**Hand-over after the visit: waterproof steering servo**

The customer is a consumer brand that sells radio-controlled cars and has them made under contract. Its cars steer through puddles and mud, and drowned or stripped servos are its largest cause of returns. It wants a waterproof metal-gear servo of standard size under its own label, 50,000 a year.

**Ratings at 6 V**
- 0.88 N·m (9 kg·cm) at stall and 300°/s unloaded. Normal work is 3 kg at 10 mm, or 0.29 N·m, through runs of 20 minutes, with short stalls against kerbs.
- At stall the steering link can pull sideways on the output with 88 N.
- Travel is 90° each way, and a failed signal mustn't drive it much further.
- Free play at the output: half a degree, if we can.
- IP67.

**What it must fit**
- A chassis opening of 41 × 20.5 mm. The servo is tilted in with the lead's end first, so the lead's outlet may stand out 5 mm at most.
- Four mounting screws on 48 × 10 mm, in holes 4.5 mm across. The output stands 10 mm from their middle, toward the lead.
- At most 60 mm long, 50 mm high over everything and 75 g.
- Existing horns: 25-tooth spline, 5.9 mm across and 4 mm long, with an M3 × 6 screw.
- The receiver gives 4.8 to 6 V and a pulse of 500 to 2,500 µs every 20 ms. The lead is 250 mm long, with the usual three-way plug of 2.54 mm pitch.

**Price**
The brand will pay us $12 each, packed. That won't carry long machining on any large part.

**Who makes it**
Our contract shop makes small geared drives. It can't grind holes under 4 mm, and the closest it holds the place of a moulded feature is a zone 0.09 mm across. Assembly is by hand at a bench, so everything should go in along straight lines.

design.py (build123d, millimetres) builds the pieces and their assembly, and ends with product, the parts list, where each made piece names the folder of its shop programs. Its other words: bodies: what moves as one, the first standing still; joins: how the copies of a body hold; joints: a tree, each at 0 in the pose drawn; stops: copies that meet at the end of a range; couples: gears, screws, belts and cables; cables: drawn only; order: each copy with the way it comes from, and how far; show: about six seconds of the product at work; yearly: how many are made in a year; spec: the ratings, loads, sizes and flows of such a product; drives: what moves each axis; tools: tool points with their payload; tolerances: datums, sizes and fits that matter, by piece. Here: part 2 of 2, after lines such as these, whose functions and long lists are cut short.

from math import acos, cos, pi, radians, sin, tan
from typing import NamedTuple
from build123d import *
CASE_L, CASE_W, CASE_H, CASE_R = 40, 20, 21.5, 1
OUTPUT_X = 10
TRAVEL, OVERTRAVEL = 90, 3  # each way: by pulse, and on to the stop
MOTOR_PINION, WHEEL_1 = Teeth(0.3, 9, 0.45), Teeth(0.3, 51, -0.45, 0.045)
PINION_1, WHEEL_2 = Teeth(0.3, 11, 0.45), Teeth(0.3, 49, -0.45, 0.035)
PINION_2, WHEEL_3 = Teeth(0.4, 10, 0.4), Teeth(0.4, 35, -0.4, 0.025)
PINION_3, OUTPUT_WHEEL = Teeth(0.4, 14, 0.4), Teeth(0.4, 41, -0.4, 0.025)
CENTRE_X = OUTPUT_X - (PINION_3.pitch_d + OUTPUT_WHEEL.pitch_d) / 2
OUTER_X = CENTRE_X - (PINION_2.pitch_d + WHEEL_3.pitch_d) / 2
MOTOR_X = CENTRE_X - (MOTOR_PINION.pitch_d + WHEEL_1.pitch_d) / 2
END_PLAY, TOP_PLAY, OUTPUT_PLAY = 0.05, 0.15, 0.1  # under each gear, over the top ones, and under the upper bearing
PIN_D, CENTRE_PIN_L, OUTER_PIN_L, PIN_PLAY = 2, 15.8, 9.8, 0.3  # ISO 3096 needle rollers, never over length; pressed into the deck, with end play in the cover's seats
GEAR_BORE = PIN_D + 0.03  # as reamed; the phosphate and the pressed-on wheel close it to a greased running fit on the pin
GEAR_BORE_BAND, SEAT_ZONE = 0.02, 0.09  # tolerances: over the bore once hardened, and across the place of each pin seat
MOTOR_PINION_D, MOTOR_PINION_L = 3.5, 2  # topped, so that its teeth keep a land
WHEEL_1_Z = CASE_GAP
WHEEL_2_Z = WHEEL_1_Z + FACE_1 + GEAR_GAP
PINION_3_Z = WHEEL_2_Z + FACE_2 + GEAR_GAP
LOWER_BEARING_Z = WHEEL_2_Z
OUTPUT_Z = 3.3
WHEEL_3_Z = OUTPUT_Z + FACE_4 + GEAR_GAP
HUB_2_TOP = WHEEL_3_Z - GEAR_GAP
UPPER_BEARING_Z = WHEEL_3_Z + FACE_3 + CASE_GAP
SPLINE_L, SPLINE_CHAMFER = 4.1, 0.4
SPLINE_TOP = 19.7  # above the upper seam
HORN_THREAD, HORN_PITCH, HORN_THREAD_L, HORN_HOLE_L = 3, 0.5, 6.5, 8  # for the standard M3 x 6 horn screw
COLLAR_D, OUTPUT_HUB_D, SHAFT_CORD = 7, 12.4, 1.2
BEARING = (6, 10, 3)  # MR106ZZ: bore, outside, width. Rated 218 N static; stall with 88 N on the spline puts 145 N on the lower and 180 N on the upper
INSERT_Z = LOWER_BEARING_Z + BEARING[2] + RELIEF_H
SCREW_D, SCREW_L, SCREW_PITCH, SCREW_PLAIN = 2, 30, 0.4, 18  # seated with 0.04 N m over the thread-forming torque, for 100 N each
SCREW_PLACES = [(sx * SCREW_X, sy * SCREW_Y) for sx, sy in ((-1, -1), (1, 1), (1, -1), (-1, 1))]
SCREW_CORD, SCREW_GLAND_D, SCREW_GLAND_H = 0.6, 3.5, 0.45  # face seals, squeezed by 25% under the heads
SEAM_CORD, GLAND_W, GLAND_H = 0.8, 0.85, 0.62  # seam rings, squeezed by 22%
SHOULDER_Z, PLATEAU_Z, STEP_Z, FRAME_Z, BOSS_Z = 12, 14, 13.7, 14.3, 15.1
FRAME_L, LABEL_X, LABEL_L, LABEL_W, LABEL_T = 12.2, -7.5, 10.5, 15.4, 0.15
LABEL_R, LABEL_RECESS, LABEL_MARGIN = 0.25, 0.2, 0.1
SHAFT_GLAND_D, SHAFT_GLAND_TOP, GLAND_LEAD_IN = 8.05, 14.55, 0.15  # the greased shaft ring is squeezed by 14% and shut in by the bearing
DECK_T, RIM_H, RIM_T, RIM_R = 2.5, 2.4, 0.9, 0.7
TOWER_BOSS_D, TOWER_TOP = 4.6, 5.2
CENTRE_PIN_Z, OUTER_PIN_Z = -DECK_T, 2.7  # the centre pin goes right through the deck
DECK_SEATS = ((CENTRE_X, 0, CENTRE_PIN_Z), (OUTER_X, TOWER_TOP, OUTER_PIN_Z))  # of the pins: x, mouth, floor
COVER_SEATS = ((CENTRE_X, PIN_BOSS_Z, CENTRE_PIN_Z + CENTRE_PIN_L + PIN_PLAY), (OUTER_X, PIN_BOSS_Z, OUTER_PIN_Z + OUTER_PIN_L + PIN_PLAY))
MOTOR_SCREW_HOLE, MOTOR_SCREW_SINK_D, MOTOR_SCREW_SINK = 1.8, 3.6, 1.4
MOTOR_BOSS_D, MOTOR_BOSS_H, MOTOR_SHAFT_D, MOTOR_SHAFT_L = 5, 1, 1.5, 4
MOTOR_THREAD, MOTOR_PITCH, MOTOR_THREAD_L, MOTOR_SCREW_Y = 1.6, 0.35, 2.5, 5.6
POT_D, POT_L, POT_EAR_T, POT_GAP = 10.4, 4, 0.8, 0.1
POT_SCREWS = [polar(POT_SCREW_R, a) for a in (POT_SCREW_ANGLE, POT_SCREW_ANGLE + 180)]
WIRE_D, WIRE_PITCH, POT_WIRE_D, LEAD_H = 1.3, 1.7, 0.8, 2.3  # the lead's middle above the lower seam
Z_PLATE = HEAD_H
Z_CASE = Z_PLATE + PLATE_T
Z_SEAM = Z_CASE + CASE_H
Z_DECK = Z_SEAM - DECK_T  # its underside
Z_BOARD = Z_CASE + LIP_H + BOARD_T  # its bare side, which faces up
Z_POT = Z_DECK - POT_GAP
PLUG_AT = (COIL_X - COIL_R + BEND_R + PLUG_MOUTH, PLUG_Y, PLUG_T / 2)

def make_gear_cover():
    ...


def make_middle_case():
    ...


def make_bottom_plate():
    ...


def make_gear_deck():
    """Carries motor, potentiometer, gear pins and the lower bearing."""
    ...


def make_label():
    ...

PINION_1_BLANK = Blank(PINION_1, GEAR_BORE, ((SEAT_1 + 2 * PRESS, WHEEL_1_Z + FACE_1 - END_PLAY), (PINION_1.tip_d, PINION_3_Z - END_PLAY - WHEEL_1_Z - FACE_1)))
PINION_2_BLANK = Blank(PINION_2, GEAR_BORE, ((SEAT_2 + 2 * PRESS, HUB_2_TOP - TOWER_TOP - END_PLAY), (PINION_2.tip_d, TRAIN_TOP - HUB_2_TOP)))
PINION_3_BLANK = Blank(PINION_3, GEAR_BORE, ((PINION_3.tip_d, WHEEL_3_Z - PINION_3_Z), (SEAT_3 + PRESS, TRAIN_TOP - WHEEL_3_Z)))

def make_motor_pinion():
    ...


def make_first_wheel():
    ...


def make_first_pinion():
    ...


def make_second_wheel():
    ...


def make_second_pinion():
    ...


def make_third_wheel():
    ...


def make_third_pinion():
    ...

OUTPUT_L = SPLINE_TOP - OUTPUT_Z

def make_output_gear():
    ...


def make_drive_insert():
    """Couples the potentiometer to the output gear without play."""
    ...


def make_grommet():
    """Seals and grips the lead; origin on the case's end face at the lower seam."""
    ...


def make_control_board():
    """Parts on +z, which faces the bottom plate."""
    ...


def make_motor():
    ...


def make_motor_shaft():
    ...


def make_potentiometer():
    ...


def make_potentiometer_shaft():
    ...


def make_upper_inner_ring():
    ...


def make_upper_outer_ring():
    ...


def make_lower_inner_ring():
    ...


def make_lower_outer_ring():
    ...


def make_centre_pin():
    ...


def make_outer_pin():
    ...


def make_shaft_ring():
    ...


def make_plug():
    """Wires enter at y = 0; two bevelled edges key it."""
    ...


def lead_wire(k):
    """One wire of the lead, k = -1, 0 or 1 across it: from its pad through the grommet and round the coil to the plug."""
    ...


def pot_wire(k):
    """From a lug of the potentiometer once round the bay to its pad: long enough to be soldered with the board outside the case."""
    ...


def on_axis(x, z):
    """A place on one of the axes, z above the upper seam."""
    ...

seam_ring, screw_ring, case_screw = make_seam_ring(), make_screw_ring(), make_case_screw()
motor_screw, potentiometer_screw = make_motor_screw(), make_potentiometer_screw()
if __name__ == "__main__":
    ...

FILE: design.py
    assembly = Compound(children=[
        Location((0, 0, Z_CASE)) * make_middle_case(),  # Middle case-1
        Location((0, 0, Z_SEAM)) * make_gear_cover(),  # Gear cover-1
        Location((0, 0, Z_PLATE)) * make_bottom_plate(),  # Bottom plate-1
        Location((0, 0, Z_SEAM)) * make_gear_deck(),  # Gear deck-1
        Location((LABEL_X, 0, Z_SEAM + FRAME_Z - LABEL_RECESS)) * make_label(),  # Label-1
        Location((MOTOR_X, 0, Z_DECK)) * make_motor(),  # Motor-1
        Location((MOTOR_X, 0, Z_DECK)) * make_motor_shaft(),  # Motor shaft-1
        on_axis(MOTOR_X, MOTOR_SHAFT_L - DECK_T - MOTOR_PINION_L) * make_motor_pinion(),  # Motor pinion-1
        *[Location((MOTOR_X, y, Z_SEAM - MOTOR_SCREW_SINK)) * motor_screw for y in (-MOTOR_SCREW_Y, MOTOR_SCREW_Y)],  # Motor screw
        on_axis(CENTRE_X, CENTRE_PIN_Z) * make_centre_pin(),  # Centre pin-1
        on_axis(OUTER_X, OUTER_PIN_Z) * make_outer_pin(),  # Outer pin-1
        on_axis(CENTRE_X, WHEEL_1_Z) * make_first_wheel(),  # First wheel-1
        on_axis(CENTRE_X, END_PLAY) * make_first_pinion(),  # First pinion-1
        on_axis(OUTER_X, WHEEL_2_Z) * make_second_wheel(),  # Second wheel-1
        on_axis(OUTER_X, TOWER_TOP + END_PLAY) * make_second_pinion(),  # Second pinion-1
        on_axis(CENTRE_X, WHEEL_3_Z) * make_third_wheel(),  # Third wheel-1
        on_axis(CENTRE_X, PINION_3_Z) * make_third_pinion(),  # Third pinion-1
        on_axis(OUTPUT_X, OUTPUT_Z) * make_output_gear(),  # Output gear-1
        on_axis(OUTPUT_X, INSERT_Z) * make_drive_insert(),  # Drive insert-1
        on_axis(OUTPUT_X, LOWER_BEARING_Z) * make_lower_inner_ring(),  # Lower bearing inner ring-1
        on_axis(OUTPUT_X, LOWER_BEARING_Z) * make_lower_outer_ring(),  # Lower bearing outer ring-1
        on_axis(OUTPUT_X, UPPER_BEARING_Z) * make_upper_inner_ring(),  # Upper bearing inner ring-1
        on_axis(OUTPUT_X, UPPER_BEARING_Z) * make_upper_outer_ring(),  # Upper bearing outer ring-1
        on_axis(OUTPUT_X, SHAFT_GLAND_TOP - SHAFT_CORD / 2) * make_shaft_ring(),  # Shaft ring-1
        Location((OUTPUT_X, 0, Z_POT)) * make_potentiometer(),  # Potentiometer-1
        Location((OUTPUT_X, 0, Z_POT)) * make_potentiometer_shaft(),  # Potentiometer shaft-1
        *[Location((OUTPUT_X + x, y, Z_POT - POT_L), (180, 0, 0)) * potentiometer_screw for x, y in POT_SCREWS],  # Potentiometer screw
        Location((0, 0, Z_BOARD), (180, 0, 0)) * make_control_board(),  # Control board-1
        Location((CASE_L / 2, 0, Z_CASE)) * make_grommet(),  # Grommet-1
        *[Location((0, 0, z)) * seam_ring for z in (Z_SEAM - GLAND_H / 2, Z_CASE + GLAND_H / 2)],  # Seam ring
        *[Location((x, y, Z_PLATE + SCREW_GLAND_H / 2)) * screw_ring for x, y in SCREW_PLACES],  # Screw ring
        *[Location((x, y, Z_PLATE), (180, 0, 0)) * case_screw for x, y in SCREW_PLACES],  # Case screw
        Location(PLUG_AT, (0, 0, -90)) * make_plug(),  # Plug-1
    ])

NYLON = {"material": "PA6-GF30", "finish": "#242426 plastic"}
BRASS = {"material": "brass C360", "finish": "brass"}
STEEL = {"material": "alloy steel 42CrMo4", "finish": "blackened steel"}
MOTOR = "brushed DC motor 17 x 17, 6 V, 13200 rpm, stall 5 mN m at 1.5 A"
POT = "servo potentiometer 5k linear, 220 deg, flatted 3 mm shaft"
BALL_BEARING = "ball bearing MR106ZZ 6 x 10 x 3"
ABOVE, BELOW = [0, 0, 1], [0, 0, -1]


def numbered(name, count):
    return [f"{name}-{k + 1}" for k in range(count)]


def hinge(name, x, z, **more):
    return {"name": name, "type": "hinge", "on": "case", "moves": name, "at": [x, 0, Z_SEAM + z], "axis": ABOVE, **more}


product = {
    "name": "Waterproof metal-gear servo, 9 kg cm",
    "yearly": 50000,
    "pieces": {
        "Gear cover": {"folder": "gear_cover", **NYLON},
        "Middle case": {"folder": "middle_case", "material": "aluminium 6063-T6", "finish": "aluminium"},
        "Bottom plate": {"folder": "bottom_plate", **NYLON},
        "Gear deck": {"folder": "gear_deck", **NYLON},
        "Label": {"folder": "label", "material": "PET", "finish": "#3340c4 plastic"},
        "Motor pinion": {"folder": "motor_pinion", **BRASS},
        "First wheel": {"folder": "first_wheel", **BRASS},
        "First pinion": {"folder": "first_pinion", **STEEL},
        "Second wheel": {"folder": "second_wheel", **BRASS},
        "Second pinion": {"folder": "second_pinion", **STEEL},
        "Third wheel": {"folder": "third_wheel", **STEEL},
        "Third pinion": {"folder": "third_pinion", **STEEL},
        "Output gear": {"folder": "output_gear", "material": "stainless steel 420", "finish": "blackened steel",
                        "threads": [{"male": False, "d": HORN_THREAD, "pitch": HORN_PITCH, "from": [0, 0, OUTPUT_L], "to": [0, 0, OUTPUT_L - HORN_THREAD_L]}]},
        "Drive insert": {"folder": "drive_insert", "material": "acetal (POM)", "finish": "white plastic"},
        "Grommet": {"folder": "grommet", "material": "rubber NBR", "finish": "black rubber"},
        "Seam ring": {"folder": "seam_ring", "material": "silicone", "finish": "black rubber"},  # 40 Shore A
        "Control board": {"folder": "control_board", "material": "FR4", "finish": "green plastic"},
        "Motor": {"bought": MOTOR, "material": "steel", "finish": "zinc steel", "grams": 16.5,
                  "threads": [{"male": False, "d": MOTOR_THREAD, "pitch": MOTOR_PITCH, "from": [0, y, 0], "to": [0, y, -MOTOR_THREAD_L]} for y in (-MOTOR_SCREW_Y, MOTOR_SCREW_Y)]},
        "Motor shaft": {"bought": MOTOR, "material": "steel", "finish": "steel", "grams": 0.3},
        "Potentiometer": {"bought": POT, "material": "PBT-GF30", "finish": "dark grey plastic", "grams": 1},
        "Potentiometer shaft": {"bought": POT, "material": "brass", "finish": "brass", "grams": 0.8},
        "Upper bearing inner ring": {"bought": BALL_BEARING, "material": "bearing steel 100Cr6", "finish": "steel", "grams": 0.3},
        "Upper bearing outer ring": {"bought": BALL_BEARING, "material": "bearing steel 100Cr6", "finish": "steel", "grams": 0.4},
        "Lower bearing inner ring": {"bought": BALL_BEARING, "material": "bearing steel 100Cr6", "finish": "steel", "grams": 0.3},
        "Lower bearing outer ring": {"bought": BALL_BEARING, "material": "bearing steel 100Cr6", "finish": "steel", "grams": 0.4},
        "Centre pin": {"bought": f"hardened pin: needle roller {PIN_D} x {CENTRE_PIN_L}, flat ends, ISO 3096 grade 2, gauge 0/-0.002, length h13", "material": "hardened steel, 60 HRC", "finish": "ground steel", "grams": 0.39},
        "Outer pin": {"bought": f"hardened pin: needle roller {PIN_D} x {OUTER_PIN_L}, flat ends, ISO 3096 grade 2, gauge 0/-0.002, length h13", "material": "hardened steel, 60 HRC", "finish": "ground steel", "grams": 0.25},
        "Motor screw": {"bought": "ISO7045 M1.6x3"},  # set with thread-locking compound, which no join names
        "Potentiometer screw": {"bought": "TAPPING 1.7x5"},
        "Case screw": {"bought": "thread-forming pan washer head screw M2 x 30, plain shank of full diameter, cross recess, black zinc", "material": "steel", "finish": "blackened steel", "grams": 0.8,
                       "threads": [{"male": True, "d": SCREW_D, "pitch": -SCREW_PITCH, "from": [0, 0, -SCREW_PLAIN], "to": [0, 0, -SCREW_L]}]},
        "Shaft ring": {"bought": f"ORING {BEARING[0]}x{SHAFT_CORD}"},
        "Screw ring": {"bought": f"ORING {SCREW_D}x{SCREW_CORD}"},
        "Plug": {"bought": "DC power and signal plug, three-way 2.54 mm, keyed, 6 V 3 A, on a 250 mm servo lead 3 x 24 AWG", "material": "PA6", "finish": "black plastic", "grams": 0.6},
    },
    "bodies": {
        "case": ["Middle case-1"],
        "output": ["Output gear-1", "Drive insert-1", "Upper bearing inner ring-1", "Lower bearing outer ring-1", "Potentiometer shaft-1"],
        "third gear": ["Third wheel-1", "Third pinion-1"],
        "second gear": ["Second wheel-1", "Second pinion-1"],
        "first gear": ["First wheel-1", "First pinion-1"],
        "rotor": ["Motor shaft-1", "Motor pinion-1"],
    },
    # The pinions' tooth stubs grip in their wheels like a knurl. The bearings' inner rings are push fits, each against a shoulder.
    "joins": [
        ["Motor pinion-1", "Motor shaft-1", "press"],
        ["First pinion-1", "First wheel-1", "press"],
        ["Second pinion-1", "Second wheel-1", "press"],
        ["Third pinion-1", "Third wheel-1", "press"],
        ["Centre pin-1", "Gear deck-1", "press"],
        ["Outer pin-1", "Gear deck-1", "press"],
        ["Drive insert-1", "Output gear-1", "press"],
        ["Potentiometer shaft-1", "Drive insert-1", "press"],
        ["Upper bearing outer ring-1", "Gear cover-1", "press"],
        ["Lower bearing outer ring-1", "Output gear-1", "press"],
        ["Control board-1", "Motor-1", "solder"],
        ["Label-1", "Gear cover-1", "glue"],
    ],
    "joints": [
        hinge("output", OUTPUT_X, UPPER_BEARING_Z, range=[-TRAVEL - OVERTRAVEL, TRAVEL + OVERTRAVEL]),
        hinge("third gear", CENTRE_X, WHEEL_3_Z),
        hinge("second gear", OUTER_X, HUB_2_TOP),
        hinge("first gear", CENTRE_X, WHEEL_2_Z),
        hinge("rotor", MOTOR_X, -DECK_T),
    ],
    "stops": [{"joint": "output", "at": side * (TRAVEL + OVERTRAVEL), "between": ["Output gear-1", "Gear cover-1"]} for side in (-1, 1)],
    "couples": [
        {"follows": "third gear", "drive": "output", "ratio": -OUTPUT_WHEEL.count / PINION_3.count, "between": ["Third pinion-1", "Output gear-1"]},
        {"follows": "second gear", "drive": "third gear", "ratio": -WHEEL_3.count / PINION_2.count, "between": ["Second pinion-1", "Third wheel-1"]},
        {"follows": "first gear", "drive": "second gear", "ratio": -WHEEL_2.count / PINION_1.count, "between": ["First pinion-1", "Second wheel-1"]},
        {"follows": "rotor", "drive": "first gear", "ratio": -WHEEL_1.count / MOTOR_PINION.count, "between": ["Motor pinion-1", "First wheel-1"]},
    ],
    # 5 mN m x 259 x 0.68 (0.91 a stage) gives 0.88 N m at stall; 13200 rpm / 259 gives 306 deg/s.
    "drives": [{"joint": "output", "by": ["Motor-1", "Motor shaft-1"], "rated": 0.29, "peak": 0.88, "speed": 300, "brake": False}],
    "tools": [{"on": "Output gear-1", "at": [OUTPUT_X, 0, Z_SEAM + SPLINE_TOP], "payload_kg": 3}],
    # Rail VBAT: 4.8 to 6 V from the receiver, 1.5 A at stall, by the red and brown wires to J1.
    # Rail +3V3: regulator U2, 10 mA, for the controller U1 and the potentiometer.
    # Motor: bridge Q1 to Q4 (4 A or more each); its tags are soldered into the board at M1.
    # Potentiometer: three wires with a service loop, soldered at J2, its wiper to U1's converter. Command pulse: orange wire to U1's timer.
    # There is no brake and no stop button: the drive is free once the supply is off.
    # U1's firmware closes the loop and cuts a lasting stall; it is loaded through TP1 and is no part of this design.
    "cables": [
        *[{"d": WIRE_D, "finish": colour, "through": lead_wire(k)} for k, colour in ((-1, "#5a3420 plastic"), (0, "#c0281e plastic"), (1, "#ee7f1a plastic"))],
        *[{"d": POT_WIRE_D, "finish": colour, "through": pot_wire(k)} for k, colour in ((1, "black plastic"), (0, "white plastic"), (-1, "#c0281e plastic"))],
    ],
    "order": [
        {"group": "motor", "steps": [{"put": ["Motor-1", "Motor shaft-1"]}, {"put": ["Motor pinion-1"], "from": ABOVE, "travel": 5}]},
        {"group": "first gear", "steps": [{"put": ["First wheel-1"]}, {"put": ["First pinion-1"], "from": ABOVE, "travel": 5}]},
        {"group": "second gear", "steps": [{"put": ["Second wheel-1"]}, {"put": ["Second pinion-1"], "from": ABOVE, "travel": 5}]},
        {"group": "third gear", "steps": [{"put": ["Third pinion-1"]}, {"put": ["Third wheel-1"], "from": ABOVE, "travel": 5}]},
        {"group": "output", "steps": [
            {"put": ["Output gear-1"]},
            {"put": ["Drive insert-1"], "from": BELOW, "travel": 8},
            {"put": ["Lower bearing inner ring-1", "Lower bearing outer ring-1"], "from": BELOW, "travel": 5}]},
        {"group": "cover", "steps": [
            {"put": ["Gear cover-1"]},
            {"put": ["Shaft ring-1"], "from": BELOW, "travel": 16},
            {"put": ["Upper bearing inner ring-1", "Upper bearing outer ring-1"], "from": BELOW, "travel": 15}]},
        # Each ring is slid over a thimble onto its screw's plain shank, where it stays captive.
        *[{"group": screw, "steps": [{"put": [screw]}, {"put": [ring], "from": ABOVE, "travel": 32}]}
          for screw, ring in zip(numbered("Case screw", 4), numbered("Screw ring", 4))],
        # The potentiometer comes set to mid travel, with its three wires soldered on.
        {"group": "deck", "steps": [
            {"put": ["Gear deck-1"]},
            {"put": ["Potentiometer-1", "Potentiometer shaft-1"], "from": BELOW, "travel": 18},
            {"put": numbered("Potentiometer screw", 2), "from": BELOW, "travel": 10},
            {"put": ["@first gear"], "from": [0, -1, 0], "travel": 20},
            {"put": ["Centre pin-1", "Outer pin-1"], "from": ABOVE, "travel": 15},
            {"put": ["@motor"], "from": BELOW, "travel": 12},
            {"put": numbered("Motor screw", 2), "from": ABOVE, "travel": 20}]},
        {"put": ["Middle case-1"]},
        {"put": ["@deck"], "from": ABOVE, "travel": 25},
        {"put": ["Seam ring-1"], "from": ABOVE, "travel": 15},
        {"put": ["@second gear"], "from": ABOVE, "travel": 15},
        {"put": ["@output"], "from": ABOVE, "travel": 15},
        {"put": ["@third gear"], "from": ABOVE, "travel": 15},
        {"put": ["@cover"], "from": ABOVE, "travel": 22},
        # Lead and potentiometer wires are soldered with the board outside; board and grommet then go in together, and the loop folds into the bay.
        {"put": ["Control board-1", "Grommet-1"], "from": BELOW, "travel": 15},
        {"put": ["Plug-1"], "from": ABOVE, "travel": 50},
        {"put": ["Seam ring-2"], "from": BELOW, "travel": 5},
        {"put": ["Bottom plate-1"], "from": BELOW, "travel": 5},
        *[{"put": [f"@{screw}"], "from": BELOW, "travel": 32} for screw in numbered("Case screw", 4)],
        {"put": ["Label-1"], "from": ABOVE, "travel": 10},
    ],
    "show": [
        {"move": {"output": TRAVEL}, "seconds": 1},
        {"move": {"output": -TRAVEL}, "seconds": 2},
        {"move": {"output": 45}, "seconds": 1.2},
        {"move": {"output": -45}, "seconds": 1},
        {"move": {"output": 0}, "seconds": 0.8},
    ],
    "tolerances": {
        **{name: {"features": [{"at": [0, 0, blank.length / 2], "d": GEAR_BORE, "size": [0, GEAR_BORE_BAND]}]}
           for name, blank in (("First pinion", PINION_1_BLANK), ("Second pinion", PINION_2_BLANK), ("Third pinion", PINION_3_BLANK))},
        **{name: {"features": [{"at": [x, 0, (mouth + floor) / 2], "position": SEAT_ZONE} for x, mouth, floor in seats]}
           for name, seats in (("Gear deck", DECK_SEATS), ("Gear cover", COVER_SEATS))},
    },
    "spec": {"grams": 58, "volts": 6, "watts": 9, "ip": 67,
             "loads": [{"joint": "output", "newton_metres": 0.88},
                       {"on": "Output gear-1", "newtons": 88, "way": [0, 1, 0], "at": [OUTPUT_X, 0, Z_SEAM + SPLINE_TOP - SPLINE_L / 2]}],
             "mates": [["Output gear-1", "M3"]]},
}
